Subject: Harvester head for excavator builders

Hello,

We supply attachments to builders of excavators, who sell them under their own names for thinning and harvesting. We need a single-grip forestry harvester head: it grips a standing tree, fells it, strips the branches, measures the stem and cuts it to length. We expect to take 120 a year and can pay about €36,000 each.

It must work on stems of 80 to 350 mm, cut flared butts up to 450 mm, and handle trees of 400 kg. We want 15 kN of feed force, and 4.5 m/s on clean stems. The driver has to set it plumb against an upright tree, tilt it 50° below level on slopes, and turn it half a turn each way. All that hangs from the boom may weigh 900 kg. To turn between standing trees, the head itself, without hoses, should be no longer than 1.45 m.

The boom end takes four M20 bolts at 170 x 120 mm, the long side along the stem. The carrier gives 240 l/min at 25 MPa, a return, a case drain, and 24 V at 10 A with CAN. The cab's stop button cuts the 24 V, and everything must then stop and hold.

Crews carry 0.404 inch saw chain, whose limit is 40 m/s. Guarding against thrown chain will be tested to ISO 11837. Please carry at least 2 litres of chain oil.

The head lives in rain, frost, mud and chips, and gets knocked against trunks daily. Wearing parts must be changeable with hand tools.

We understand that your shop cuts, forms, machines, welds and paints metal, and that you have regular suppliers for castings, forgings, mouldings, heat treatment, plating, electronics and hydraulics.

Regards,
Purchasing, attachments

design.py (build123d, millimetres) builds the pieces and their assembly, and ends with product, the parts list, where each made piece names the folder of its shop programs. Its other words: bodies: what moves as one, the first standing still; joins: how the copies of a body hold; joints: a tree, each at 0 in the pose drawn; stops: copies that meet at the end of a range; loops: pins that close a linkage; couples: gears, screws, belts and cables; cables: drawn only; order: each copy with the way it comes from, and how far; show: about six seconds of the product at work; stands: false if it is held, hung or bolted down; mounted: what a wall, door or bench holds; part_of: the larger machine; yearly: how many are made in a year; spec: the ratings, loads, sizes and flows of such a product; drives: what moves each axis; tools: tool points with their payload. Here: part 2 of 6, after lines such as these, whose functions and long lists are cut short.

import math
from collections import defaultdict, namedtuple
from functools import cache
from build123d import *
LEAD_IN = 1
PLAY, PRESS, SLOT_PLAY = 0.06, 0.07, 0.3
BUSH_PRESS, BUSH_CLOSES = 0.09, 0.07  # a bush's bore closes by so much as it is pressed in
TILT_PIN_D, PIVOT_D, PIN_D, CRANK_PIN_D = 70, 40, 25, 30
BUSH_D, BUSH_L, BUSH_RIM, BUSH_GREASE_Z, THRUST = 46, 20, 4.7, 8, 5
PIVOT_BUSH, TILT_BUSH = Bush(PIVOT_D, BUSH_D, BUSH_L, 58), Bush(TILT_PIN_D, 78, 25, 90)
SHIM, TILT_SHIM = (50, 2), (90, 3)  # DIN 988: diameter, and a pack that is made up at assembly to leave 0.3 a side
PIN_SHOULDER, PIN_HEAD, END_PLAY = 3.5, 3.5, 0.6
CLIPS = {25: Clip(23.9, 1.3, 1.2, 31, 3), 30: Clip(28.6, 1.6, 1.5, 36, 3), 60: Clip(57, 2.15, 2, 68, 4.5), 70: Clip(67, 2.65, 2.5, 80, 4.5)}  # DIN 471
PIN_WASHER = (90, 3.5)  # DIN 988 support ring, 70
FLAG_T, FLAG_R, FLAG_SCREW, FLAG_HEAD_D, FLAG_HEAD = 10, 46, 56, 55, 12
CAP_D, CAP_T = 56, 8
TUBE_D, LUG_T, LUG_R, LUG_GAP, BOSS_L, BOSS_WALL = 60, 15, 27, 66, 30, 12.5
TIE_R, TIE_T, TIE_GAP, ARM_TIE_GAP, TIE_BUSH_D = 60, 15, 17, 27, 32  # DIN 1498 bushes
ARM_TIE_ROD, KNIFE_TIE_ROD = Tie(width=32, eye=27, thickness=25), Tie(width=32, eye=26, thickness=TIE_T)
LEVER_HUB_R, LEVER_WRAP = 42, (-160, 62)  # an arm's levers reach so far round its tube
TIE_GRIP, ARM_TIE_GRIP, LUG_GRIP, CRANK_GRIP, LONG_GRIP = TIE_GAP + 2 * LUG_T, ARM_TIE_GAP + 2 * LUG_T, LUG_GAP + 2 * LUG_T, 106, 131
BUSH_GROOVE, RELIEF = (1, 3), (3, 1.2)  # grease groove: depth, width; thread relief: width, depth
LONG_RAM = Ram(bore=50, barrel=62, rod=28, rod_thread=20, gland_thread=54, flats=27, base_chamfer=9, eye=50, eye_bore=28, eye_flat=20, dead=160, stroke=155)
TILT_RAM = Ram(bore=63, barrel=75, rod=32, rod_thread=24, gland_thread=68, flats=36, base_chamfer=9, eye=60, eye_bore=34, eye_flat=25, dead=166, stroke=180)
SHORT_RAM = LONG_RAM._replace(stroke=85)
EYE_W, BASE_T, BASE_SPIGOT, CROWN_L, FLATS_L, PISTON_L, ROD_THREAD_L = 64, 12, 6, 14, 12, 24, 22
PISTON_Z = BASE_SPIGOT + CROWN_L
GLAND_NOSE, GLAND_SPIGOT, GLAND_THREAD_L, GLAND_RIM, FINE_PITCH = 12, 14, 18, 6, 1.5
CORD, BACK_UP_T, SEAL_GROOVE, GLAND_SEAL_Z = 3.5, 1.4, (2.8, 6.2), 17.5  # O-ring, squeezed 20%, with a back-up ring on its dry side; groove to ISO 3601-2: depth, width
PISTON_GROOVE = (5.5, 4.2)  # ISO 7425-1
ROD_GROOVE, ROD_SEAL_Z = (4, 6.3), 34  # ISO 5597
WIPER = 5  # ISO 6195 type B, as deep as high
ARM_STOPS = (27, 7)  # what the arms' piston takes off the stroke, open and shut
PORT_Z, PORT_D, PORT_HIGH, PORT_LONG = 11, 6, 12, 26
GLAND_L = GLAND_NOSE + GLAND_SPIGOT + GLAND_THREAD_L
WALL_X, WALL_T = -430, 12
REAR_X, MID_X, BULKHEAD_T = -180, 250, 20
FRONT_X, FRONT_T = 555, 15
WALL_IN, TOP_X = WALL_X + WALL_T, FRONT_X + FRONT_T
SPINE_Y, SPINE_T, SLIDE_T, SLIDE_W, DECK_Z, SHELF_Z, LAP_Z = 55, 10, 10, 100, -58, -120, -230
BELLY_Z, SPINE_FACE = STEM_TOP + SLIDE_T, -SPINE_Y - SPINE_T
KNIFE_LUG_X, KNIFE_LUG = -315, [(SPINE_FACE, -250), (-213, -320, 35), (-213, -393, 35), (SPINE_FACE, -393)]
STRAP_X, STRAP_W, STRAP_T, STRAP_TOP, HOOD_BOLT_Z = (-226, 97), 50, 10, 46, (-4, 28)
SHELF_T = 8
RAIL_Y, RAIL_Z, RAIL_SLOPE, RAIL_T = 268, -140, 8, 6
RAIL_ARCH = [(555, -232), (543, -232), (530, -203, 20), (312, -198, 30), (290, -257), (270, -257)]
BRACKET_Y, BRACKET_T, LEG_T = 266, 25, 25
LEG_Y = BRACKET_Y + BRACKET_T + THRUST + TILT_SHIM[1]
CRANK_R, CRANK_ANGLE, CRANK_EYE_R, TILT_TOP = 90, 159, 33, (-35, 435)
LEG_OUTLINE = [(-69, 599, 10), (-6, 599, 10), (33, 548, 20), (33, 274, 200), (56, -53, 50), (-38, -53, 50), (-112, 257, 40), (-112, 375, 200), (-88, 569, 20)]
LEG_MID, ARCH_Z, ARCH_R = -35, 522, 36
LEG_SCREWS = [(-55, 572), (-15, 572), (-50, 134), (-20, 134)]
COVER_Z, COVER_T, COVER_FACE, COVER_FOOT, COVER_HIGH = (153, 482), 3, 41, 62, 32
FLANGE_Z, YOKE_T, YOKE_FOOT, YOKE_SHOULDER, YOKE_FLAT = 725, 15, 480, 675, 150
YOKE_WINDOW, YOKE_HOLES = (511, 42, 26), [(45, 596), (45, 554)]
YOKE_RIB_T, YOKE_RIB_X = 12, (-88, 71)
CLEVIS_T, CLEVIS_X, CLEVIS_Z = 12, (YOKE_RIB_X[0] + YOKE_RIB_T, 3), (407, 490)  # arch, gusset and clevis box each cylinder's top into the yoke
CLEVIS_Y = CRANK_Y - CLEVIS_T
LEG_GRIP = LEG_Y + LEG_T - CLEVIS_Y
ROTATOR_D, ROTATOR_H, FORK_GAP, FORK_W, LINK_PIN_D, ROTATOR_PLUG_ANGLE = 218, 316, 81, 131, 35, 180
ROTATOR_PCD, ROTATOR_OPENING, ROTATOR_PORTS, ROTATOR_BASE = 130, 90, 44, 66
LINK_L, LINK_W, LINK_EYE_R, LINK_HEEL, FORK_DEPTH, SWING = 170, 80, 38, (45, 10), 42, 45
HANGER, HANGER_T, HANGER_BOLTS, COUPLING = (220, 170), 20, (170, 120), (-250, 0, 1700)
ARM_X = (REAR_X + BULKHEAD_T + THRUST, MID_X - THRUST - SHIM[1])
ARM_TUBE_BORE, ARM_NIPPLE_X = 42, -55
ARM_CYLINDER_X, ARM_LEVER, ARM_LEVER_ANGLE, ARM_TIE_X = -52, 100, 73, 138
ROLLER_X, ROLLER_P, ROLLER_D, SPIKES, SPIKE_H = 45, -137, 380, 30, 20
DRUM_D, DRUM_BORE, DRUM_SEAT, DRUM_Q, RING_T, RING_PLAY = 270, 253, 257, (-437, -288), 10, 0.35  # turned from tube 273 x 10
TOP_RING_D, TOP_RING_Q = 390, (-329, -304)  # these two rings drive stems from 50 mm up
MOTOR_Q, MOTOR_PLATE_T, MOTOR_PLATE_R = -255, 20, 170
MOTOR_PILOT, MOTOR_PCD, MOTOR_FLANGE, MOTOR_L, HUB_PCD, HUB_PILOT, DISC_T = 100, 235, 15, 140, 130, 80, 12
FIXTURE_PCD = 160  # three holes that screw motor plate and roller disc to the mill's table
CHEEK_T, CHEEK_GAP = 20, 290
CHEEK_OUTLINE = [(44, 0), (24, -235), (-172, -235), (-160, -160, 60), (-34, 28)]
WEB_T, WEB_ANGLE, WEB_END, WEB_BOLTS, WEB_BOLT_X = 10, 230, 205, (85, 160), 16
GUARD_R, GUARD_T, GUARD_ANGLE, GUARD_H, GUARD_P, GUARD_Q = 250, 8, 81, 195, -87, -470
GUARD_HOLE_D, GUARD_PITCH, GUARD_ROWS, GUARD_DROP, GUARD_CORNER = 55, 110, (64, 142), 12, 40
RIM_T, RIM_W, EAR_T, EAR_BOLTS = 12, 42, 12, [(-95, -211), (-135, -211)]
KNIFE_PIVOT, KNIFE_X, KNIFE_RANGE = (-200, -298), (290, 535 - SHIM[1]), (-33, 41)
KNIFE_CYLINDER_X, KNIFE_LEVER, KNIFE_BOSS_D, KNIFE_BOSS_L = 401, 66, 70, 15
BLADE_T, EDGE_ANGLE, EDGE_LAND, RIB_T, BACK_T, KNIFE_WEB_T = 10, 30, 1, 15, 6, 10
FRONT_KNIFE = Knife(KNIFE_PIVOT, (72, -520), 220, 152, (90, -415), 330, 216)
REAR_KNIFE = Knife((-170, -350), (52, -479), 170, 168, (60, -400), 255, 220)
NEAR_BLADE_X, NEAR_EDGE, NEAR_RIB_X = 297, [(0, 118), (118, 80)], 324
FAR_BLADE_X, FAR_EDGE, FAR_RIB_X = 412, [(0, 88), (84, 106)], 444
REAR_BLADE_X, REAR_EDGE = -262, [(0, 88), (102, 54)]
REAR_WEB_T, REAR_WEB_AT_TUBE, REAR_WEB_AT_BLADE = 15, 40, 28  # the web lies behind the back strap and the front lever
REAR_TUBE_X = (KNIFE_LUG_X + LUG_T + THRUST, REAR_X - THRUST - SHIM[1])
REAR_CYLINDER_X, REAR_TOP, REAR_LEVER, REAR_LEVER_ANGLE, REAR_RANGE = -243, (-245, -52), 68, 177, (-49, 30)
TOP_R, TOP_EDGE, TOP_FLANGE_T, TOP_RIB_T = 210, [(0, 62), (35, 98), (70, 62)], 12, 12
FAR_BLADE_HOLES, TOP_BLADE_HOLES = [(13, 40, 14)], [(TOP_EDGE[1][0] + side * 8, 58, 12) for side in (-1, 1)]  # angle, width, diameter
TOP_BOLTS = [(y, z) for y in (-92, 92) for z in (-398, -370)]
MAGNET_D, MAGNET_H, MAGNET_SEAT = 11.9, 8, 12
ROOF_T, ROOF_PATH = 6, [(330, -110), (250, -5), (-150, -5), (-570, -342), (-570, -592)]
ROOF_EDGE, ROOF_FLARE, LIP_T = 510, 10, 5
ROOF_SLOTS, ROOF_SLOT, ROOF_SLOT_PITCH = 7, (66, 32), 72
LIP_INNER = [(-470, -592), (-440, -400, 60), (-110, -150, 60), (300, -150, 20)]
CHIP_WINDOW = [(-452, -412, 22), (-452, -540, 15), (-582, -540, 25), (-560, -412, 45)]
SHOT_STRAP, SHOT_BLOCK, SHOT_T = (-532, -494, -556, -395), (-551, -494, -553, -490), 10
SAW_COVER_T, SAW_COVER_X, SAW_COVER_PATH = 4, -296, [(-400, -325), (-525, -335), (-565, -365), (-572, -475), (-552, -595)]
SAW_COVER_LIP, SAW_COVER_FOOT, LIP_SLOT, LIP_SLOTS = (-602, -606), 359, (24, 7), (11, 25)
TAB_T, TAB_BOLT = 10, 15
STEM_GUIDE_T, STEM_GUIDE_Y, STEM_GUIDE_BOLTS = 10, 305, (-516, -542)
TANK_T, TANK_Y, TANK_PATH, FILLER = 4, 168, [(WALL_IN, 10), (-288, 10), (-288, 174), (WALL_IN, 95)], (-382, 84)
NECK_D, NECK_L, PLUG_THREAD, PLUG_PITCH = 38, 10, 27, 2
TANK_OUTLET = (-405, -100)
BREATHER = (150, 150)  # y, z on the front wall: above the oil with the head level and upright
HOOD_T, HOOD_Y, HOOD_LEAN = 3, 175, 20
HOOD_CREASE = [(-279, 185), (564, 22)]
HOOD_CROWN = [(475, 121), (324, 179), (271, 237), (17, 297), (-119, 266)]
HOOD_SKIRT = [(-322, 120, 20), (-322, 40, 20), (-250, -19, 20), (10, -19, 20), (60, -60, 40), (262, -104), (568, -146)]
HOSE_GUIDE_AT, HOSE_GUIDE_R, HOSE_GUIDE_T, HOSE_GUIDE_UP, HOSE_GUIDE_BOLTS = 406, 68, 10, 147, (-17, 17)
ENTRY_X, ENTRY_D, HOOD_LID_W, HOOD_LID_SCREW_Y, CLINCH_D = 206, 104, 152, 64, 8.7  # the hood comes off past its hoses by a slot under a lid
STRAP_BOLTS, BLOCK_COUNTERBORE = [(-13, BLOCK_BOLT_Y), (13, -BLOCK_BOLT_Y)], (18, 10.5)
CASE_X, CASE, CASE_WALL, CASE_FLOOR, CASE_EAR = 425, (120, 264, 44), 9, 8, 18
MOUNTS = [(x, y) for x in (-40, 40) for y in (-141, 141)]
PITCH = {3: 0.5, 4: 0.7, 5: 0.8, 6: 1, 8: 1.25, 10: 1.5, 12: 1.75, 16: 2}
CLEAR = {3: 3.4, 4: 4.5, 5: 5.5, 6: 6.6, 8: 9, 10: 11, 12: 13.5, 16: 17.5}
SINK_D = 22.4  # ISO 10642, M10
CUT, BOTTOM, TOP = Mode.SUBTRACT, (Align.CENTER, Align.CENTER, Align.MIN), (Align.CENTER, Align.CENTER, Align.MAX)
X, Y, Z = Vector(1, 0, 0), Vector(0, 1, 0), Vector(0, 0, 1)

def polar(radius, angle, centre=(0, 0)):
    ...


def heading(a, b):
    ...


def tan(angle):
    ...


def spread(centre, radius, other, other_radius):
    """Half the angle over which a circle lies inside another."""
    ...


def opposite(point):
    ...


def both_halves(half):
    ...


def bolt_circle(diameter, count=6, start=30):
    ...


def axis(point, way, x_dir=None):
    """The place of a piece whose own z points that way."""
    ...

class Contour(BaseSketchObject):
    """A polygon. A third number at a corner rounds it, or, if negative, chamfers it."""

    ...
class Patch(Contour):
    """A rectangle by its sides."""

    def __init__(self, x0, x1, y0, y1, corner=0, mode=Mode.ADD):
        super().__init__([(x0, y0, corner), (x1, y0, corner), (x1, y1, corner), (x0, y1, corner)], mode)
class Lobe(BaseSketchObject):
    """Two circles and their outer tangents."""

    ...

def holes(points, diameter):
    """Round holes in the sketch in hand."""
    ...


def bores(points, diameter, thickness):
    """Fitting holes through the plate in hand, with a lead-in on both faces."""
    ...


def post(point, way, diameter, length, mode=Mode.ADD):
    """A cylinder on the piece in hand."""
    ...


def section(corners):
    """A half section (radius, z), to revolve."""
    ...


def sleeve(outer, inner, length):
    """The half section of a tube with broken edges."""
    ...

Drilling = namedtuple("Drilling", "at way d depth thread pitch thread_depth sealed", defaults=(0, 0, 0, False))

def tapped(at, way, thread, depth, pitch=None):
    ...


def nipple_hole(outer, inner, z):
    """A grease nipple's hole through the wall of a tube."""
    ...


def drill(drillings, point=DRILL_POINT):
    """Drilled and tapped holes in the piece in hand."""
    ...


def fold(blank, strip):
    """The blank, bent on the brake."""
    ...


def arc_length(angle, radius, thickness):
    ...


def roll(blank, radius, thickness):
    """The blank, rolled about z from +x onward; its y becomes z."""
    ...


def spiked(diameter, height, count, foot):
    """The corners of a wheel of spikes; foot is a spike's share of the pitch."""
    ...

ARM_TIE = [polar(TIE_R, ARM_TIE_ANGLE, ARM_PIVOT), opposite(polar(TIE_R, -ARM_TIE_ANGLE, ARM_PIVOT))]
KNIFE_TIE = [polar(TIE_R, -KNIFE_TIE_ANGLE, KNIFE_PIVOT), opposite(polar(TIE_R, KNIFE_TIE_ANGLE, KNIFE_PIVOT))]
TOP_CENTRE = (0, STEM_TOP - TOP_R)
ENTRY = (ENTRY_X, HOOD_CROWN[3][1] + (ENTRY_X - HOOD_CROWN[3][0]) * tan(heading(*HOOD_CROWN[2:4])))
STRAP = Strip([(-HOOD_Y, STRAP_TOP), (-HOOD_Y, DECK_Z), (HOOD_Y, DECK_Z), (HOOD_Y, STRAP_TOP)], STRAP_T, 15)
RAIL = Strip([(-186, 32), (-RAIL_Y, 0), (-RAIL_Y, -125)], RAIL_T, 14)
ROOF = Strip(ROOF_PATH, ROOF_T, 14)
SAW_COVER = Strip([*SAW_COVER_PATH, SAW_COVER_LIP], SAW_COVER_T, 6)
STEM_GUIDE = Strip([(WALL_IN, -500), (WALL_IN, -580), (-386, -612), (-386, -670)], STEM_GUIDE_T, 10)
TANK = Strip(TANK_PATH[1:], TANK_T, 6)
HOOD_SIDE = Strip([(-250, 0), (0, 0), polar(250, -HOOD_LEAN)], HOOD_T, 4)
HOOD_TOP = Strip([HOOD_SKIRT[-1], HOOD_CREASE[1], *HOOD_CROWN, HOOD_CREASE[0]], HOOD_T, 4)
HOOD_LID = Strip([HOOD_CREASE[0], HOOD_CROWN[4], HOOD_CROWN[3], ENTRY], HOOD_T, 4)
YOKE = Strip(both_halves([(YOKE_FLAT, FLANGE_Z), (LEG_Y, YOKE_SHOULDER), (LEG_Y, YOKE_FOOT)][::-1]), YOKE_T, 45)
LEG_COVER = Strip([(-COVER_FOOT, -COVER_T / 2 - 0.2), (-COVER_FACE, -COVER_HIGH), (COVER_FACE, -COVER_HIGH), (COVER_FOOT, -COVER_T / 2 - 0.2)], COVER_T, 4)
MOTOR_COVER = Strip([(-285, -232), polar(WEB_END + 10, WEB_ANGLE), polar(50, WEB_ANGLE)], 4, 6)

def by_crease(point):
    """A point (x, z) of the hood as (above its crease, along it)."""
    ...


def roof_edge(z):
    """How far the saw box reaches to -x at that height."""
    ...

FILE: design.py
def strap_holes(bolts):
    """Tapped holes of a cross strap, for the hood and for the manifold."""
    own = STRAP.place().inverse()
    ends = [(own * axis((side * HOOD_Y, z, 0), -side * X)) for side in (-1, 1) for z in HOOD_BOLT_Z]
    middle = [own * axis((y, DECK_Z, x), Y) for x, y in bolts]
    return [tapped(at.position, at.z_axis.direction, 10, STRAP_T + 3) for at in ends + middle]


STRAP_HOLES = strap_holes(STRAP_BOLTS)


def cross_strap_blank():
    with BuildSketch() as blank:
        Patch(0, STRAP.length, -STRAP_W / 2, STRAP_W / 2, 8)
    return blank.sketch


def make_cross_strap():
    with BuildPart() as piece:
        add(fold(cross_strap_blank(), STRAP))
        drill(STRAP_HOLES)
    return piece.part


def make_computer_shelf():
    with BuildPart() as piece:
        with BuildSketch():
            RectangleRounded(CASE[0] - 10, CASE[1] + 2 * CASE_EAR + 10, 12)
            RectangleRounded(60, 70, 12, mode=CUT)
            holes(MOUNTS, 6)
        extrude(amount=SHELF_T)
    return piece.part


def rail_blank():
    start = (MID_X + BULKHEAD_T, RAIL_Z)
    lean = tan(RAIL_SLOPE)
    length = (FRONT_X - start[0]) * math.hypot(1, lean)
    arch = [(polar(math.dist(start, c[:2]), heading(start, c) + RAIL_SLOPE), c[2:]) for c in RAIL_ARCH]
    with BuildSketch() as blank:
        Contour([*[(x, (p[1] - RAIL_T * (k < 2)) * lean) for k, (x, p) in enumerate(RAIL.knots[:3])][::-1],
                 *[(x, p[1] * lean - length + 0.3 * (k < 2)) for k, (x, p) in enumerate(RAIL.knots[:3])],
                 *[(RAIL.flat(1, (-RAIL_Y, up)), -on, *radius) for (on, up), radius in arch]])
    return blank.sketch


def make_near_rail():
    with BuildPart() as piece:
        add(fold(rail_blank(), RAIL))
    return piece.part


def mirrored(shape):
    with BuildPart() as piece:
        mirror(shape, Plane.XZ)
    return piece.part


def make_far_rail():
    return mirrored(make_near_rail())


# ---------------------------------------------------------------- saw box and chain oil tank
def saw_roof_blank():
    with BuildSketch() as blank:
        edge = [(x, roof_edge(p[1])) for x, p in ROOF.knots]
        Contour([(0, -WALL_X), *edge, (ROOF.length, -WALL_X)])
        middle = math.dist(*ROOF_PATH[2:4]) / 2
        for k in range(ROOF_SLOTS):
            at = polar(middle + (k - (ROOF_SLOTS - 1) / 2) * ROOF_SLOT_PITCH, heading(*ROOF_PATH[2:4]), ROOF_PATH[2])
            with Locations((ROOF.flat(2, at), (roof_edge(at[1]) - WALL_X) / 2)):
                SlotOverall(*ROOF_SLOT, rotation=90, mode=CUT)
        Contour([(ROOF.flat(3, (0, z)), -x, radius) for x, z, radius in CHIP_WINDOW], mode=CUT)
    return blank.sketch


def make_saw_roof():
    with BuildPart() as piece:
        add(fold(saw_roof_blank(), ROOF))
    return piece.part


def make_saw_lip():
    stretch = math.hypot(1, tan(ROOF_FLARE))
    with BuildPart() as piece:
        with BuildSketch():
            corners = [*[(y, z, 20) for y, z in ROOF_PATH], *LIP_INNER]
            Contour([(c[0], (c[1] - ROOF_PATH[1][1]) * stretch, *c[2:]) for c in corners])
        extrude(amount=LIP_T)
    return piece.part


def make_chain_shot_strap(sides=SHOT_STRAP):
    with BuildPart() as piece:
        with BuildSketch():
            Patch(*sides, 4)
        extrude(amount=SHOT_T)
    return piece.part


def make_chain_shot_block():
    """It doubles the strap where the chain leaves the sprocket."""
    return make_chain_shot_strap(SHOT_BLOCK)


SAW_COVER_BOLTS = [(leg, polar(distance, heading(*SAW_COVER_PATH[leg : leg + 2]), SAW_COVER_PATH[leg])) for leg, distance in ((0, 45), (3, 60))]


def saw_cover_blank():
    with BuildSketch() as blank:
        knee, foot = SAW_COVER.flat(3, SAW_COVER_PATH[-1]) - 52, SAW_COVER.bends[-1][0] - 1
        Contour([(0, -WALL_IN - 1), (0, -SAW_COVER_X), (knee, -SAW_COVER_X), (foot, SAW_COVER_FOOT), (SAW_COVER.length, SAW_COVER_FOOT, 8), (SAW_COVER.length, -WALL_IN - 1, 8)])
        with Locations(*[(SAW_COVER.length - back, SAW_COVER_FOOT + LIP_SLOT[0]) for back in LIP_SLOTS]):
            SlotOverall(*LIP_SLOT, rotation=90, mode=CUT)
        holes([(SAW_COVER.flat(leg, at), -WALL_IN - TAB_BOLT) for leg, at in SAW_COVER_BOLTS], CLEAR[10])
    return blank.sketch


def make_saw_motor_cover():
    with BuildPart() as piece:
        add(fold(saw_cover_blank(), SAW_COVER))
    return piece.part


def make_saw_cover_end():
    with BuildPart() as piece:
        with BuildSketch():
            low = polar(52, heading(*SAW_COVER_PATH[:-3:-1]), SAW_COVER_PATH[-1])
            Contour([SAW_COVER_PATH[0], *[(y, z, 10) for y, z in SAW_COVER_PATH[1:-1]], low, (-330, low[1], 40), (-330, -390, 40)])
        extrude(amount=SAW_COVER_T)
    return piece.part


def make_cover_tab():
    with BuildPart() as piece:
        with BuildSketch():
            Contour([(-20, TAB_BOLT), (-20, -16, 8), (20, -16, 8), (20, TAB_BOLT)])
            holes([(0, 0)], 10)
        extrude(amount=TAB_T)
    return piece.part


def stem_guide_blank():
    with BuildSketch() as blank:
        Patch(0, STEM_GUIDE.length, -25, 25, 8)
        holes([(STEM_GUIDE.flat(0, (0, z)), 0) for z in STEM_GUIDE_BOLTS], CLEAR[10])
    return blank.sketch


def make_stem_guide():
    with BuildPart() as piece:
        add(fold(stem_guide_blank(), STEM_GUIDE))
    return piece.part


def tank_shell_blank():
    with BuildSketch() as blank:
        Patch(0, TANK.length, -TANK_Y, TANK_Y)
    return blank.sketch


TANK_HOLES = [tapped((BREATHER[1] - TANK_PATH[1][1], BREATHER[0], 0), Z, 10, TANK_T + 2.5, 1)]


def make_tank_shell():
    with BuildPart() as piece:
        add(fold(tank_shell_blank(), TANK))
        drill(TANK_HOLES)
    return piece.part


def make_tank_floor():
    with BuildPart() as piece:
        with BuildSketch():
            Patch(WALL_IN, TANK_PATH[1][0] - TANK_T, -TANK_Y, TANK_Y)
            holes([TANK_OUTLET], PORT_D)
        extrude(amount=TANK_T)
    return piece.part


def tank_side(filler):
    with BuildPart() as piece:
        with BuildSketch():
            Contour([(WALL_IN, -18), (TANK_PATH[1][0], -18, 10), (*TANK_PATH[2], 10), TANK_PATH[3]])
            if filler:
                holes([FILLER], PLUG_THREAD + 2)
        extrude(amount=TANK_T)
    return piece.part


def make_near_tank_side():
    return tank_side(True)


def make_far_tank_side():
    return tank_side(False)


def make_filler_neck():
    with BuildPart() as piece:
        Cylinder(NECK_D / 2, NECK_L, align=BOTTOM)
        Hole(PLUG_THREAD / 2)
    return piece.part


# ---------------------------------------------------------------- hood
def on_facet(distance):
    """Where a point of the hood's leaning facet lies in the side's flat."""
    return HOOD_SIDE.flat(1, polar(distance, -HOOD_LEAN))


def hood_side_blank():
    x0, x1, _ = HOOD_SIDE.bends[0]
    length = math.dist(*HOOD_CREASE)
    with BuildSketch() as blank:
        skirt = [(HOOD_SIDE.flat(0, by_crease(c)), -by_crease(c)[1], *c[2:]) for c in HOOD_SKIRT]
        crown = [(on_facet(by_crease(c)[0] * math.hypot(1, tan(HOOD_LEAN))), -by_crease(c)[1]) for c in HOOD_CROWN]
        Contour([(x1, 0), (x0, 0), *skirt, (x0, -length), (x1, -length), *crown])
        holes([(on_facet(HOSE_GUIDE_UP), -HOSE_GUIDE_AT + y) for y in HOSE_GUIDE_BOLTS], CLEAR[10])
        holes([(HOOD_SIDE.flat(0, by_crease(p)), -by_crease(p)[1]) for p in zip(STRAP_X, HOOD_BOLT_Z)], CLEAR[10])
    return blank.sketch


def make_near_hood_side():
    with BuildPart() as piece:
        add(fold(hood_side_blank(), HOOD_SIDE))
    return piece.part


def make_far_hood_side():
    return mirrored(make_near_hood_side())


HOOD_LID_SCREWS = [(leg, polar(distance, heading(*HOOD_LID.path[leg : leg + 2]), HOOD_LID.path[leg]), side * HOOD_LID_SCREW_Y) for leg, distance in enumerate((40, 70, 130)) for side in (-1, 1)]


def hood_top_blank():
    def half_width(point):
        return HOOD_Y - 0.1 - max(by_crease(point)[0], 0) * tan(HOOD_LEAN)

    def on_crown(distance):
        """The point of the long crown leg that lies so far along the crease."""
        a, b = HOOD_CROWN[2:4]
        return polar(math.dist(a, b) * (distance - by_crease(a)[1]) / (by_crease(b)[1] - by_crease(a)[1]), heading(a, b), a)

    with BuildSketch() as blank:
        edge = [(x, half_width(p)) for x, p in HOOD_TOP.knots]
        Contour([*edge, *[(x, -y) for x, y in reversed(edge)]])
        notch = [on_crown(HOSE_GUIDE_AT + way * (HOSE_GUIDE_R + 2)) for way in (1, -1)]
        for side in (-1, 1):
            Patch(*[HOOD_TOP.flat(4, p) for p in notch], side * (half_width(notch[1]) - HOSE_GUIDE_T - 2), side * HOOD_Y, mode=CUT)
        Patch(HOOD_TOP.flat(4, ENTRY) - ENTRY_D / 2, HOOD_TOP.length + ENTRY_D, -ENTRY_D / 2, ENTRY_D / 2, ENTRY_D / 2, mode=CUT)
        holes([(HOOD_TOP.flat(6 - leg, point), y) for leg, point, y in HOOD_LID_SCREWS], CLINCH_D)
    return blank.sketch


def make_hood_top():
    with BuildPart() as piece:
        add(fold(hood_top_blank(), HOOD_TOP))
    return piece.part


def hood_lid_blank():
    with BuildSketch() as blank:
        Patch(0, HOOD_LID.length - 10, -HOOD_LID_W / 2, HOOD_LID_W / 2, 8)
        holes([(HOOD_LID.length, 0)], ENTRY_D)
        holes([(HOOD_LID.flat(leg, point), y) for leg, point, y in HOOD_LID_SCREWS], CLEAR[6] + 1)
    return blank.sketch


def make_hood_lid():
    with BuildPart() as piece:
        add(fold(hood_lid_blank(), HOOD_LID))
    return piece.part


def make_hose_guide():
    with BuildPart() as piece:
        with BuildSketch():
            Contour([(-18, -HOSE_GUIDE_R, 8), (102, -HOSE_GUIDE_R, HOSE_GUIDE_R), (102, HOSE_GUIDE_R, HOSE_GUIDE_R), (-18, HOSE_GUIDE_R, 8)])
            holes([(0, y) for y in HOSE_GUIDE_BOLTS], 10)
        extrude(amount=HOSE_GUIDE_T)
    return piece.part


# ---------------------------------------------------------------- tilt frame
def yoke_blank():
    def up(z):
        return z - YOKE_FOOT

    (side0, side1, _), (top0, _, _) = YOKE.bends[:2]
    front = [(0, 0), (up(544), -66, 15), (up(615), -66), (side0, -72), (side1, -92), (top0, -104)]
    rear = [(0, 90), (side1, 90), (top0, 104)]
    with BuildSketch() as blank:
        other = [(YOKE.length - c[0], *c[1:]) for c in (*front[::-1], *rear)]
        Contour([*front, *other, *rear[::-1]])
        for flat in (up, lambda z: YOKE.length - up(z)):
            holes([(flat(z), -x) for x, z in YOKE_HOLES], 13)
            with Locations((flat(YOKE_WINDOW[0]), -LEG_MID)):
                RectangleRounded(YOKE_WINDOW[2], YOKE_WINDOW[1], 4, mode=CUT)
        holes([(YOKE.length / 2, 0)], ROTATOR_OPENING)
        holes([(YOKE.length / 2 + y, x) for x, y in bolt_circle(ROTATOR_PCD)], CLEAR[16])
    return blank.sketch


def make_yoke():
    with BuildPart() as piece:
        add(fold(yoke_blank(), YOKE))
    return piece.part


def yoke_rib(lower_half):
    """A plate that fills the inside of yoke and legs above a lower edge."""
    slope = heading(YOKE.path[2], YOKE.path[1]) - 360
    inside = [(YOKE_FLAT + YOKE_T * tan(slope / 2), FLANGE_Z - YOKE_T, YOKE.radius), (LEG_Y - YOKE_T, YOKE_SHOULDER - YOKE_T * tan(45 + slope / 2), YOKE.radius),
              (LEG_Y - YOKE_T, YOKE_FOOT), (LEG_Y, YOKE_FOOT), (LEG_Y, CLEVIS_Z[0])]
    with BuildSketch() as outline:
        Contour(both_halves(inside))
        Contour(both_halves([(lower_half[0][0], FLANGE_Z), *lower_half]), mode=Mode.INTERSECT)
    return outline.sketch


ARCH_EDGE = [(LEG_Y, CLEVIS_Z[0]), (CLEVIS_Y, CLEVIS_Z[0]), (CLEVIS_Y, 625, 70)]


def make_yoke_arch():
    with BuildPart() as piece:
        extrude(yoke_rib(ARCH_EDGE), YOKE_RIB_T)
    return piece.part


def make_yoke_gusset():
    with BuildPart() as piece:
        with BuildSketch():
            add(yoke_rib(ARCH_EDGE))
            Patch(-LEG_Y, -CLEVIS_Y, CLEVIS_Z[0], FLANGE_Z, mode=Mode.INTERSECT)
        extrude(amount=YOKE_RIB_T)
    return piece.part


def make_yoke_apron():
    with BuildPart() as piece:
        extrude(yoke_rib([(255, 655), (110, 612, 60)]), YOKE_RIB_T)
        with Locations(*[(0, z) for z in (626, 657, 688)]):
            Hole(7)
    return piece.part


def arch_window():
    Contour([(LEG_MID - ARCH_R, COVER_Z[1] - 10, 6), (LEG_MID + ARCH_R, COVER_Z[1] - 10, 6), (LEG_MID + ARCH_R, ARCH_Z + ARCH_R, ARCH_R), (LEG_MID - ARCH_R, ARCH_Z + ARCH_R, ARCH_R)], mode=CUT)


def make_tilt_leg():
    with BuildPart() as piece:
        with BuildSketch():
            Contour(LEG_OUTLINE)
            arch_window()
            holes(LEG_SCREWS, 8)
            holes([(0, FLAG_SCREW)], 10)
        extrude(amount=LEG_T)
        bores([(0, 0)], TILT_PIN_D, LEG_T)
        bores([TILT_TOP], CRANK_PIN_D, LEG_T)
    return piece.part


def make_tilt_clevis():
    with BuildPart() as piece:
        with BuildSketch():
            Patch(*CLEVIS_X, *CLEVIS_Z)
        extrude(amount=CLEVIS_T)
        bores([TILT_TOP], CRANK_PIN_D, CLEVIS_T)
    return piece.part


def make_leg_cover_base():
    with BuildPart() as piece:
        with BuildSketch():
            half = [(32, 584, 8), (50, 545, 20), (COVER_FOOT + 2, COVER_Z[1]), (COVER_FOOT + 2, COVER_Z[0]), (28, 122, 8)]
            rear = [(-28, 122, 8), (-COVER_FACE - 6, COVER_Z[0]), (-COVER_FOOT - 2, 225)]
            Contour([(LEG_MID + c[0], *c[1:]) for c in (*half, *rear, *map(opposite, half[2::-1]))])
            arch_window()
            Patch(LEG_MID - 30, LEG_MID + 30, 200, 458, 12, mode=CUT)
            holes(LEG_SCREWS, CLEAR[8])
        extrude(amount=COVER_T)
    return piece.part


def leg_cover_blank():
    with BuildSketch() as blank:
        Contour([(0, -COVER_Z[1]), (0, -228), (LEG_COVER.bends[0][0] - 6, -COVER_Z[0]), (LEG_COVER.bends[1][1] + 6, -COVER_Z[0]), (LEG_COVER.length, -200), (LEG_COVER.length, -COVER_Z[1])])
    return blank.sketch


def make_near_leg_cover():
    with BuildPart() as piece:
        add(fold(leg_cover_blank(), LEG_COVER))
    return piece.part


def make_far_leg_cover():
    return mirrored(make_near_leg_cover())


def make_hanger_plate():  # bolts to the excavator's coupler
    with BuildPart() as piece:
        with BuildSketch():
            RectangleRounded(*HANGER, 20)
            with GridLocations(*HANGER_BOLTS, 2, 2):
                Circle(11, mode=CUT)
        extrude(amount=HANGER_T)
    return piece.part


HANGER_CHEEK_T = (FORK_W - FORK_GAP) / 2


def make_hanger_cheek():
    with BuildPart() as piece:
        with BuildSketch():
            Lobe((0, FORK_DEPTH), 60, (0, 0), 45)
            Patch(-70, 70, FORK_DEPTH, FORK_DEPTH + 70, mode=CUT)
        extrude(amount=HANGER_CHEEK_T)
        bores([(0, 0)], LINK_PIN_D, HANGER_CHEEK_T)
    return piece.part


# ---------------------------------------------------------------- pins and bushes
def bush_holes(bush):
    return [Drilling(((bush.seat + BUSH_PRESS) / 2, 0, -BUSH_GREASE_Z), -X, 4, 6)]


def make_pivot_bush(bush=PIVOT_BUSH):
    r, outer, (depth, width) = (bush.bore + BUSH_CLOSES) / 2, (bush.seat + BUSH_PRESS) / 2, BUSH_GROOVE
    with BuildPart() as piece:
        revolve(section([(r, -bush.length, -0.5), (outer, -bush.length, -0.5), (outer, 0), (bush.rim / 2, 0), (bush.rim / 2, BUSH_RIM, -0.5), (r, BUSH_RIM, -LEAD_IN)]), Axis.Z)
        post((0, 0, -BUSH_GREASE_Z - width / 2), Z, bush.bore + 2 * depth, width, CUT)
        drill(bush_holes(bush))
    return piece.part


def make_tilt_bush():
    return make_pivot_bush(TILT_BUSH)


TILT_GRIP = FLAG_T + LEG_T + LEG_Y - BRACKET_Y + PIN_WASHER[1]
TILT_PIN_L, REAR_PIN_L = TILT_GRIP + END_PLAY + CLIPS[TILT_PIN_D].groove + CLIPS[TILT_PIN_D].edge, FLAG_T + REAR_X + BULKHEAD_T - KNIFE_LUG_X


def grease_way(d, outlet):
    """From the nipple in a flag pin's head to a cross hole."""
    head = (0, 0, FLAG_HEAD)
    return [Drilling(head, -Z, 5, FLAG_HEAD + outlet + 3, 6, PITCH[6], 8), Drilling(((d - PLAY) / 2, 0, -outlet), -X, 4, d / 2)]


TILT_PIN_HOLES = grease_way(TILT_PIN_D, FLAG_T + LEG_T + TILT_SHIM[1] + THRUST + BUSH_GREASE_Z)
REAR_PIN_HOLES = grease_way(PIVOT_D, FLAG_T + BULKHEAD_T + THRUST + BUSH_L - 2)


def clip_groove(d, z):
    """A circlip's groove in the piece in hand, from z upward."""
    revolve(section([(CLIPS[d].groove_d / 2, z), (d, z), (d, z + CLIPS[d].groove), (CLIPS[d].groove_d / 2, z + CLIPS[d].groove)]), Axis.Z, mode=CUT)


def make_tilt_pin():
    """Its head is a spigot that stands through the flag."""
    r, head = (TILT_PIN_D - PLAY) / 2, FLAG_HEAD_D / 2
    with BuildPart() as piece:
        revolve(section([(0, -TILT_PIN_L), (r, -TILT_PIN_L, -2), (r, -FLAG_T), (head, -FLAG_T), (head, FLAG_HEAD, -2), (0, FLAG_HEAD)]), Axis.Z)
        clip_groove(TILT_PIN_D, CLIPS[TILT_PIN_D].edge - TILT_PIN_L)
        drill(TILT_PIN_HOLES)
    return piece.part


def make_rear_knife_pin():
    r, head = (PIVOT_D - PLAY) / 2, FLAG_HEAD_D / 2
    with BuildPart() as piece:
        revolve(section([(0, -REAR_PIN_L), (r, -REAR_PIN_L, -2), (r, 0), (head, 0), (head, FLAG_HEAD, -2), (0, FLAG_HEAD)]), Axis.Z)
        drill(REAR_PIN_HOLES)
    return piece.part


def make_pin_flag(bore=PIVOT_D):
    with BuildPart() as piece:
        with BuildSketch():
            Circle(FLAG_R)
            Lobe((0, 0), 36, (FLAG_SCREW, 0), 19)
            holes([(0, 0)], bore + SLOT_PLAY)
        extrude(amount=FLAG_T)
        with Locations((FLAG_SCREW, 0, FLAG_T)):
            CounterSinkHole(CLEAR[10] / 2, SINK_D / 2, counter_sink_angle=90)
    return piece.part


def make_tilt_flag():
    return make_pin_flag(FLAG_HEAD_D)


def long_pin(length, drillings):
    r = (PIVOT_D - PLAY) / 2
    with BuildPart() as piece:
        revolve(section([(0, 0), (r, 0, -2), (r, length, -2), (0, length)]), Axis.Z)
        drill(drillings)
    return piece.part


KNIFE_PIN_X = MID_X + 1
ARM_PIN_L, KNIFE_PIN_L = MID_X + BULKHEAD_T - REAR_X, TOP_X - KNIFE_PIN_X
ARM_PIN_HOLES = [tapped((0, 0, 0), Z, 12, 22), tapped((0, 0, ARM_PIN_L), -Z, 12, 22)]
KNIFE_PIN_HOLES = [Drilling((0, 0, 0), Z, MAGNET_SEAT, MAGNET_H), tapped(((PIVOT_D - PLAY) / 2, 0, KNIFE_CYLINDER_X - KNIFE_PIN_X), -X, 8, 18)]


def make_arm_pin():
    return long_pin(ARM_PIN_L, ARM_PIN_HOLES)


def make_knife_pin():
    return long_pin(KNIFE_PIN_L, KNIFE_PIN_HOLES)


def make_pin_cap():
    with BuildPart() as piece:
        Cylinder(CAP_D / 2, CAP_T, align=BOTTOM)
        Hole(CLEAR[12] / 2)
    return piece.part


def clevis_pin(grip, d=PIN_D):
    r, head, groove = (d - PLAY) / 2, d / 2 + PIN_SHOULDER, -grip - END_PLAY - CLIPS[d].groove
    with BuildPart() as piece:
        revolve(section([(0, groove - CLIPS[d].edge), (r, groove - CLIPS[d].edge, -LEAD_IN), (r, 0), (head, 0), (head, PIN_HEAD, -LEAD_IN), (0, PIN_HEAD)]), Axis.Z)
        clip_groove(d, groove)
    return piece.part


def make_tie_pin():
    return clevis_pin(TIE_GRIP)


def make_arm_tie_pin():
    return clevis_pin(ARM_TIE_GRIP)


def make_lever_pin():
    return clevis_pin(LUG_GRIP)


def make_crank_pin():
    return clevis_pin(CRANK_GRIP, CRANK_PIN_D)


def make_leg_pin():
    return clevis_pin(LEG_GRIP, CRANK_PIN_D)


def make_spine_pin():
    return clevis_pin(-2 * SPINE_FACE)


def make_anchor_pin():
    return clevis_pin(LONG_GRIP)


# ---------------------------------------------------------------- levers and tie rods
def lever(length):
    """A lug that sits on a pivot tube."""
    with BuildPart() as piece:
        with BuildSketch():
            Lobe((0, 0), TUBE_D / 2 + 1, (length, 0), LUG_R)
            Patch(-TUBE_D, 14, -TUBE_D, TUBE_D, mode=CUT)
            holes([(0, 0)], TUBE_D)
        extrude(amount=LUG_T)
        bores([(length, 0)], PIN_D, LUG_T)
    return piece.part


def make_arm_lever(length=ARM_LEVER):
    """A lug that is slid onto an arm's tube, and welded round it on both faces."""
    with BuildPart() as piece:
        with BuildSketch():
            Lobe((0, 0), LEVER_HUB_R, (length, 0), LUG_R)
            Contour([(0, 0), *[polar(TUBE_D + LUG_R, angle) for angle in (LEVER_WRAP[1], 180 + sum(LEVER_WRAP) / 2, LEVER_WRAP[0])]], mode=CUT)
            holes([(0, 0)], TUBE_D + SLOT_PLAY)
        extrude(amount=LUG_T)
        bores([(length, 0)], PIN_D, LUG_T)
    return piece.part


def make_knife_lever():
    return lever(KNIFE_LEVER)


def make_rear_knife_lever():
    return lever(REAR_LEVER)


def make_tie_lever():
    return make_arm_lever(TIE_R)


def make_knife_tie_lever():
    return lever(TIE_R)


def tie_holes(ends, rod):
    """For the grease nipples, on the side of each eye that is turned away from its pivot tube."""
    way = Y if ends[0][1] > ends[1][1] else -Y
    hole = nipple_hole(2 * rod.eye, TIE_BUSH_D, 0)
    return [hole._replace(at=Vector(x, 0, rod.thickness / 2) + out * rod.eye, way=-out) for x, out in ((0, way), (math.dist(*ends), -way))]


def tie_rod(ends, rod, drilled):
    eyes = [(0, 0), (math.dist(*ends), 0)]
    with BuildPart() as piece:
        with BuildSketch() as outline:
            Patch(0, eyes[1][0], -rod.width / 2, rod.width / 2)
            with Locations(*eyes):
                Circle(rod.eye)
            fillet([v for v in outline.vertices() if abs(abs(v.Y) - rod.width / 2) < 1e-6], 30)
        extrude(amount=rod.thickness)
        bores(eyes, TIE_BUSH_D, rod.thickness)
        if drilled:
            drill(tie_holes(ends, rod))
    return piece.part


def make_arm_tie_rod(drilled=True):
    return tie_rod(ARM_TIE, ARM_TIE_ROD, drilled)


def make_knife_tie_rod(drilled=True):
    return tie_rod(KNIFE_TIE, KNIFE_TIE_ROD, drilled)


# ---------------------------------------------------------------- cylinders
def barrel_length(ram):
    return PISTON_Z + PISTON_L + ram.stroke + GLAND_L


def barrel_ports(ram):
    return [Drilling((ram.barrel / 2, 0, z), -X, PORT_D, 10) for z in (PORT_Z, PISTON_Z + PISTON_L + ram.stroke + GLAND_NOSE / 2)]


def barrel(ram):
    length, r, thread = barrel_length(ram), ram.bore / 2, ram.gland_thread / 2
    with BuildPart() as piece:
        revolve(section([(r, 0, -LEAD_IN), (ram.barrel / 2, 0), (ram.barrel / 2, length), (thread, length), (thread, length - GLAND_THREAD_L - 4), (r, length - GLAND_THREAD_L - 4, -LEAD_IN)]), Axis.Z)
        drill(barrel_ports(ram))
    return piece.part


def make_long_barrel():
    return barrel(LONG_RAM)


def make_short_barrel():
    return barrel(SHORT_RAM)


def make_tilt_barrel():
    return barrel(TILT_RAM)


def make_cylinder_base(ram=LONG_RAM):
    spigot = ram.bore / 2 - 0.1
    with BuildPart() as piece:
        revolve(section([(0, -BASE_T), (ram.barrel / 2, -BASE_T, -ram.base_chamfer), (ram.barrel / 2, 0), (spigot, 0), (spigot, BASE_SPIGOT, -LEAD_IN), (0, BASE_SPIGOT)]), Axis.Z)
    return piece.part


def make_tilt_cylinder_base():
    return make_cylinder_base(TILT_RAM)


def eye_holes(ram):
    return [nipple_hole(ram.eye, ram.eye_bore, EYE_W / 2)]


def make_cylinder_eye(ram=LONG_RAM):
    with BuildPart() as piece:
        revolve(sleeve(ram.eye, ram.eye_bore, EYE_W), Axis.Z)
        with BuildSketch():
            Patch(-ram.eye, -ram.eye_flat, -ram.eye, ram.eye)
        extrude(amount=EYE_W, mode=CUT)
        drill(eye_holes(ram))
    return piece.part


def make_tilt_cylinder_eye():
    return make_cylinder_eye(TILT_RAM)


def rod_length(ram):
    return ram.dead + ram.stroke - BASE_T - PISTON_Z - PISTON_L - 2 * ram.eye_flat


def rod_section(ram):
    r, thread = (ram.rod - PLAY) / 2, ram.rod_thread / 2
    return section([(0, -ROD_THREAD_L), (thread, -ROD_THREAD_L, -LEAD_IN), (thread, 0), (r, 0, -LEAD_IN), (r, rod_length(ram), -LEAD_IN), (0, rod_length(ram))])


def piston_rod(ram):
    """The thread runs out in a half-round relief."""
    cove = RELIEF[0] / 2
    with BuildPart() as piece:
        revolve(rod_section(ram), Axis.Z)
        with BuildSketch(Plane.XZ):
            Patch(ram.rod_thread / 2 - RELIEF[1], ram.rod, -RELIEF[0], 0, cove)
        revolve(axis=Axis.Z, mode=CUT)
    return piece.part


def make_long_rod():
    return piston_rod(LONG_RAM)


def make_short_rod():
    return piston_rod(SHORT_RAM)


def make_tilt_rod():
    return piston_rod(TILT_RAM)


def seal_groove(ram, z, depth, width):
    """A groove for a seal that bears on the bore, in the piece in hand."""
    floor = ram.bore / 2 - depth
    revolve(section([(floor, z - width / 2), (ram.bore, z - width / 2), (ram.bore, z + width / 2), (floor, z + width / 2)]), Axis.Z, mode=CUT)


def piston_hole(ram):
    return Drilling((0, 0, PISTON_L), -Z, ram.rod_thread - FINE_PITCH, ROD_THREAD_L + 5, ram.rod_thread, FINE_PITCH, ROD_THREAD_L + 2.5)

def piston_section(ram, stops):
    r, crown, low, high = ram.bore / 2 - 0.05, ram.bore / 2 - 9, -CROWN_L - stops[0], PISTON_L + stops[1]
    collar = [(ram.rod / 2 + 0.2, high), (ram.rod / 2 + 0.2, PISTON_L)] if stops[1] else []
    return section([(0, low), (crown, low, -LEAD_IN), (crown, 0), (r, 0, -LEAD_IN), (r, high, -LEAD_IN), *collar, (0, PISTON_L)])


def make_piston(ram=LONG_RAM, stops=(0, 0)):
    """Its thread is blind, so no oil passes it. By the flats of its crown it is drawn tighter than the rod ever pulls."""
    with BuildPart() as piece:
        revolve(piston_section(ram, stops), Axis.Z)
        seal_groove(ram, PISTON_L / 2, *PISTON_GROOVE)
        drill([piston_hole(ram)])
        with BuildSketch(Plane.XY.offset(-CROWN_L - stops[0])):
            Circle(ram.bore / 2)
            Rectangle(2 * ram.bore, ram.flats, mode=CUT)
        extrude(amount=FLATS_L, mode=CUT)
    return piece.part


def make_tilt_piston():
    return make_piston(TILT_RAM)


def make_stop_piston():  # ends the arms' travel before the spikes meet
    return make_piston(LONG_RAM, ARM_STOPS)


def gland_holes(ram):
    """For a pin spanner."""
    return [Drilling((side * (ram.bore / 2 - 2), 0, GLAND_L + GLAND_RIM), -Z, 4, 4) for side in (-1, 1)]


def make_gland(ram=LONG_RAM):
    r, nose, rod, thread, step, top = ram.bore / 2 - 0.05, ram.bore / 2 - 6, ram.rod / 2, ram.gland_thread / 2, GLAND_NOSE + GLAND_SPIGOT, GLAND_L + GLAND_RIM
    with BuildPart() as piece:
        revolve(section([(rod, 0, -LEAD_IN), (nose, 0, -LEAD_IN), (nose, GLAND_NOSE), (r, GLAND_NOSE, -LEAD_IN), (r, step), (thread, step, -LEAD_IN),
                         (thread, GLAND_L - RELIEF[0]), (thread - RELIEF[1], GLAND_L - RELIEF[0]), (thread - RELIEF[1], GLAND_L),
                         (ram.barrel / 2, GLAND_L), (ram.barrel / 2, top, -LEAD_IN), (rod + WIPER, top, -0.5), (rod + WIPER, top - WIPER), (rod, top - WIPER, -LEAD_IN)]), Axis.Z)
        seal_groove(ram, GLAND_SEAL_Z, *SEAL_GROOVE)
        post((0, 0, ROD_SEAL_Z - ROD_GROOVE[1] / 2), Z, ram.rod + 2 * ROD_GROOVE[0], ROD_GROOVE[1], CUT)
        drill(gland_holes(ram))
    return piece.part


def make_tilt_gland():
    return make_gland(TILT_RAM)


# ---------------------------------------------------------------- roller arms and rollers
def bushed_tube(length):
    seat, r = BUSH_L + 2, ARM_TUBE_BORE / 2
    return section([(BUSH_D / 2, 0, -LEAD_IN), (TUBE_D / 2, 0), (TUBE_D / 2, length), (BUSH_D / 2, length, -LEAD_IN), (BUSH_D / 2, length - seat), (r, length - seat), (r, seat), (BUSH_D / 2, seat)])


ARM_TUBE_HOLES = [tapped((TUBE_D / 2, 0, ARM_NIPPLE_X - ARM_X[0]), -X, 6, 12)]


def make_arm_tube():
    with BuildPart() as piece:
        revolve(bushed_tube(ARM_X[1] - ARM_X[0]), Axis.Z)
        drill(ARM_TUBE_HOLES)
    return piece.part


def make_arm_cheek():
    with BuildPart() as piece:
        with BuildSketch():
            Contour(CHEEK_OUTLINE)
            Circle(45)
            holes([(0, 0)], TUBE_D + SLOT_PLAY)
            holes([(-45, -140)], 70)
            holes(EAR_BOLTS, CLEAR[12])
        extrude(amount=CHEEK_T)
    return piece.part


def make_arm_web():
    with BuildPart() as piece:
        with BuildSketch():
            Patch(TUBE_D / 2, WEB_END, -CHEEK_GAP / 2, CHEEK_GAP / 2)
            holes([(r, ROLLER_X - WEB_BOLT_X) for r in WEB_BOLTS], 10)
            with Locations((TUBE_D / 2, ROLLER_X - ARM_TIE_X)):
                RectangleRounded(TIE_R, ARM_TIE_GRIP + 16, 5, mode=CUT)  # room for the tie levers
        extrude(amount=WEB_T)
    return piece.part


FIXTURE_HOLES = bolt_circle(FIXTURE_PCD, 3, 0)


def make_motor_plate():
    r = MOTOR_PLATE_R
    with BuildPart() as piece:
        with BuildSketch():
            Contour([(-r, -r, r), (r, -r, r), (r, 165, 5), (120, 165, 10), (95, 145, 20), (-95, 145, 20), (-120, 165, 10), (-r, 165, 5)])
            holes(bolt_circle(MOTOR_PCD), 16)
            holes(FIXTURE_HOLES, CLEAR[6])
        extrude(amount=MOTOR_PLATE_T)
        bores([(0, 0)], MOTOR_PILOT, MOTOR_PLATE_T)
    return piece.part


def motor_cover_blank():
    x0, x1, _ = MOTOR_COVER.bends[0]
    with BuildSketch() as blank:
        Contour([(0, -50, 5), (0, -162, 5), (x0, -132), (MOTOR_COVER.length, -132, 8), (MOTOR_COVER.length, 85, 8), (x1 + 12, 85, 8), (x1 + 12, -2, 4), (x0, -2)])
        holes([(MOTOR_COVER.flat(1, polar(r, WEB_ANGLE)), -WEB_BOLT_X) for r in WEB_BOLTS], CLEAR[10])
    return blank.sketch


def make_near_motor_cover():
    with BuildPart() as piece:
        add(fold(motor_cover_blank(), MOTOR_COVER))
    return piece.part


def make_far_motor_cover():
    return mirrored(make_near_motor_cover())


def roller_guard_blank():
    length = arc_length(GUARD_ANGLE, GUARD_R, GUARD_T)
    with BuildSketch() as blank:
        Contour([(0, 0, GUARD_CORNER), (length, 0, GUARD_CORNER), (length, GUARD_H), (0, GUARD_H)])
        holes([(length / 2 + k * GUARD_PITCH, row - GUARD_DROP * (k == 0)) for k in (-1, 0, 1) for row in GUARD_ROWS], GUARD_HOLE_D)
    return blank.sketch


def make_roller_guard():
    with BuildPart() as piece:
        add(roll(roller_guard_blank(), GUARD_R, GUARD_T))
    return piece.part


def make_guard_rim():
    with BuildPart() as piece:
        with BuildSketch():
            Circle(GUARD_R + GUARD_T)
            Circle(GUARD_R + GUARD_T - RIM_W, mode=CUT)
            Contour([(0, 0), polar(2 * GUARD_R, 0), polar(2 * GUARD_R, GUARD_ANGLE)], mode=Mode.INTERSECT)
        extrude(amount=RIM_T)
    return piece.part


def make_guard_ear():
    foot, ledge = GUARD_Q + GUARD_H + RIM_T, MOTOR_Q + MOTOR_PLATE_T + 8
    with BuildPart() as piece:
        with BuildSketch():
            Contour([(-298, foot), (-256, foot), (-246, ledge, 8), (-78, ledge, 6), (-78, -193, 8), (-268, -193, 40)])
            holes(EAR_BOLTS, 12)
        extrude(amount=EAR_T)
    return piece.part


def make_roller_drum():
    height, seat = DRUM_Q[1] - DRUM_Q[0], MOTOR_Q - MOTOR_L - DRUM_Q[0]
    with BuildPart() as piece:
        revolve(section([(DRUM_SEAT / 2, 0, -LEAD_IN), (DRUM_D / 2, 0, -LEAD_IN), (DRUM_D / 2, height, -LEAD_IN), (DRUM_BORE / 2, height), (DRUM_BORE / 2, seat), (DRUM_SEAT / 2, seat)]), Axis.Z)
    return piece.part


def make_roller_disc():
    with BuildPart() as piece:
        with BuildSketch():
            Circle((DRUM_SEAT - RING_PLAY) / 2)
            holes(bolt_circle(HUB_PCD), CLEAR[16])
            holes(bolt_circle(200), 30)
            holes(FIXTURE_HOLES, CLEAR[6])
        extrude(amount=DISC_T)
        bores([(0, 0)], HUB_PILOT, DISC_T)
    return piece.part


def make_spike_ring(diameter=ROLLER_D):
    with BuildPart() as piece:
        with BuildSketch():
            Contour(spiked(diameter, SPIKE_H, SPIKES, 0.6))
            holes([(0, 0)], DRUM_D + RING_PLAY)
        extrude(amount=RING_T)
    return piece.part


def make_top_spike_ring():
    return make_spike_ring(TOP_RING_D)


# ---------------------------------------------------------------- knives
KNIFE_TUBE_HOLES = [Drilling((TUBE_D / 2, 0, KNIFE_CYLINDER_X - KNIFE_X[0]), -X, 8.2, 13)]


def make_knife_tube():
    with BuildPart() as piece:
        revolve(sleeve(TUBE_D, PIVOT_D, KNIFE_X[1] - KNIFE_X[0]), Axis.Z)
        drill(KNIFE_TUBE_HOLES)
    return piece.part


def make_rear_knife_tube():
    with BuildPart() as piece:
        revolve(bushed_tube(REAR_TUBE_X[1] - REAR_TUBE_X[0]), Axis.Z)
    return piece.part


def blade_blank(radius, edge, corners, eyes=()):
    with BuildSketch() as blank:
        points = [(arc_length(angle, radius, BLADE_T), width) for angle, width in edge]
        Contour([(0, 0, corners[0]), (*points[0], corners[0]), *points[1:-1], (*points[-1], corners[1]), (points[-1][0], 0, corners[1])])
        for angle, width, diameter in eyes:
            holes([(arc_length(angle, radius, BLADE_T), width)], diameter)
    return blank.sketch


def bevel_slope(radius, a, b):
    """Radial run of the bevel for each mm back from a slanted edge."""
    slant = (b[1] - a[1]) / arc_length(b[0] - a[0], radius, BLADE_T)
    return tan(EDGE_ANGLE) / math.sqrt(1 - (tan(EDGE_ANGLE) * slant) ** 2)


def blade(radius, edge, corners, eyes=()):
    """A rolled blade, bevelled on its outside."""
    with BuildPart() as piece:
        add(roll(blade_blank(radius, edge, corners, eyes), radius, BLADE_T))
        for a, b in zip(edge, edge[1:]):
            slope, land = bevel_slope(radius, a, b), radius + EDGE_LAND
            for share in (k / 16 for k in range(-1, 18)):
                width = a[1] + (b[1] - a[1]) * share
                with BuildSketch(Plane.XZ.rotated((0, 0, a[0] + (b[0] - a[0]) * share))):
                    Contour([(land - slope, width + 1), (land + 20 * slope, width + 1), (land + 20 * slope, width - 20)])
            loft(mode=CUT)
    return piece.part


NEAR_BLADE, FAR_BLADE = (FRONT_KNIFE.radius, NEAR_EDGE, (0, 22)), (FRONT_KNIFE.radius, FAR_EDGE, (32, 0), FAR_BLADE_HOLES)
REAR_BLADE, TOP_BLADE = (REAR_KNIFE.radius, REAR_EDGE, (0, 12)), (TOP_R, TOP_EDGE, (0, 0), TOP_BLADE_HOLES)


def make_near_blade():
    return blade(*NEAR_BLADE)


def make_far_blade():
    return blade(*FAR_BLADE)


def make_rear_blade():
    return blade(*REAR_BLADE)


def make_top_blade():
    return blade(*TOP_BLADE)


def rib_outline(knife):
    """Between the pivot tube, the blade and the back strap."""
    outer = knife.radius + BLADE_T
    with BuildSketch() as outline:
        Contour([polar(200, 200, knife.pivot), knife.pivot, polar(TUBE_D / 2 + 5, -20, knife.pivot), polar(outer, knife.top, knife.centre), knife.centre, polar(2 * outer, knife.rib_end, knife.centre)])
        with Locations(knife.back_centre):
            Circle(knife.back_radius, mode=Mode.INTERSECT)
        holes([knife.centre], 2 * outer)
        holes([knife.pivot], TUBE_D)
    return outline.sketch


def make_knife_rib():
    with BuildPart() as piece:
        extrude(rib_outline(FRONT_KNIFE), RIB_T)
        bores([KNIFE_TIE[0]], PIN_D, RIB_T)
    return piece.part


def make_rear_knife_rib():
    with BuildPart() as piece:
        extrude(rib_outline(REAR_KNIFE), RIB_T)
    return piece.part


def back_arc(knife):
    """Where the back strap starts at the tube, and the angle over which it runs down to the blade."""
    circle = (knife.back_centre, knife.back_radius)
    start = heading(knife.back_centre, knife.pivot) + spread(*circle, knife.pivot, TUBE_D / 2)
    return start, math.floor(heading(knife.back_centre, knife.centre) - spread(*circle, knife.centre, knife.radius + BLADE_T) - start)


def back_blank(knife, width):
    length = arc_length(back_arc(knife)[1], knife.back_radius, BACK_T)
    half = [(0, 29), *([(26, 29), (40, width / 2, 10)] if width > 58 else []), (length, 13, 5)]
    with BuildSketch() as blank:
        Contour([*half, *[(c[0], -c[1], *c[2:]) for c in reversed(half)]])
    return blank.sketch


FRONT_BACK, REAR_BACK = (FRONT_KNIFE, 58), (REAR_KNIFE, 78)


def make_knife_back():
    with BuildPart() as piece:
        add(roll(back_blank(*FRONT_BACK), FRONT_KNIFE.back_radius, BACK_T))
    return piece.part


def make_rear_knife_back():
    with BuildPart() as piece:
        add(roll(back_blank(*REAR_BACK), REAR_KNIFE.back_radius, BACK_T))
    return piece.part


WEB_FOOT = polar(FRONT_KNIFE.radius + BLADE_T, FRONT_KNIFE.top + 1, FRONT_KNIFE.centre)


def knife_web(at_tube, at_blade, hollow):
    """The gusset from the tube to the blade; its width counts from the rib."""
    top, foot = TUBE_D / 2, math.dist(KNIFE_PIVOT, WEB_FOOT)
    with BuildPart() as piece:
        with BuildSketch():
            Contour([(top, 0), (foot, 0), (foot, -at_blade), (top + 22, -at_blade - 20, hollow), (top + 8, -at_tube), (top, -at_tube)])
            Patch(TIE_R - 21, TIE_R + 21, -10, 10, 5, mode=CUT)  # room for the tie pin
        extrude(amount=KNIFE_WEB_T)
    return piece.part


def make_near_knife_web():
    return knife_web(189, 67, 85)


def make_far_knife_web():
    return knife_web(74, 46, 8)


REAR_WEB_FOOT = polar(REAR_KNIFE.radius + BLADE_T, REAR_KNIFE.top + 1, REAR_KNIFE.centre)
REAR_WEB_REACH = math.sqrt(math.dist(REAR_KNIFE.pivot, REAR_WEB_FOOT) ** 2 - (REAR_WEB_T / 2) ** 2)
REAR_WEB_ANGLE = heading(REAR_KNIFE.pivot, REAR_WEB_FOOT) - heading((0, 0), (REAR_WEB_REACH, REAR_WEB_T / 2))


def make_rear_knife_web():
    """It stands square on the tube, and meets the blade with one edge; the weld fills that groove."""
    top = TUBE_D / 2
    with BuildPart() as piece:
        with BuildSketch():
            Contour([(top, 0), (REAR_WEB_REACH, 0), (REAR_WEB_REACH, -REAR_WEB_AT_BLADE), (top + 8, -REAR_WEB_AT_TUBE), (top, -REAR_WEB_AT_TUBE)])
        extrude(amount=REAR_WEB_T)
    return piece.part


def make_top_knife_flange():
    with BuildPart() as piece:
        with BuildSketch():
            Contour(both_halves([(22, -290, 15), (126, -360, 15), (126, -450)]))
            holes([TOP_CENTRE], 2 * (TOP_R + BLADE_T))
            holes(TOP_BOLTS, CLEAR[12])
        extrude(amount=TOP_FLANGE_T)
    return piece.part


def make_top_knife_rib():
    with BuildPart() as piece:
        with BuildSketch():
            Contour([(0, 0), (60, 0), (60, 5), (20, 28, 60), (7, 106), (0, 106)])
        extrude(amount=TOP_RIB_T)
    return piece.part
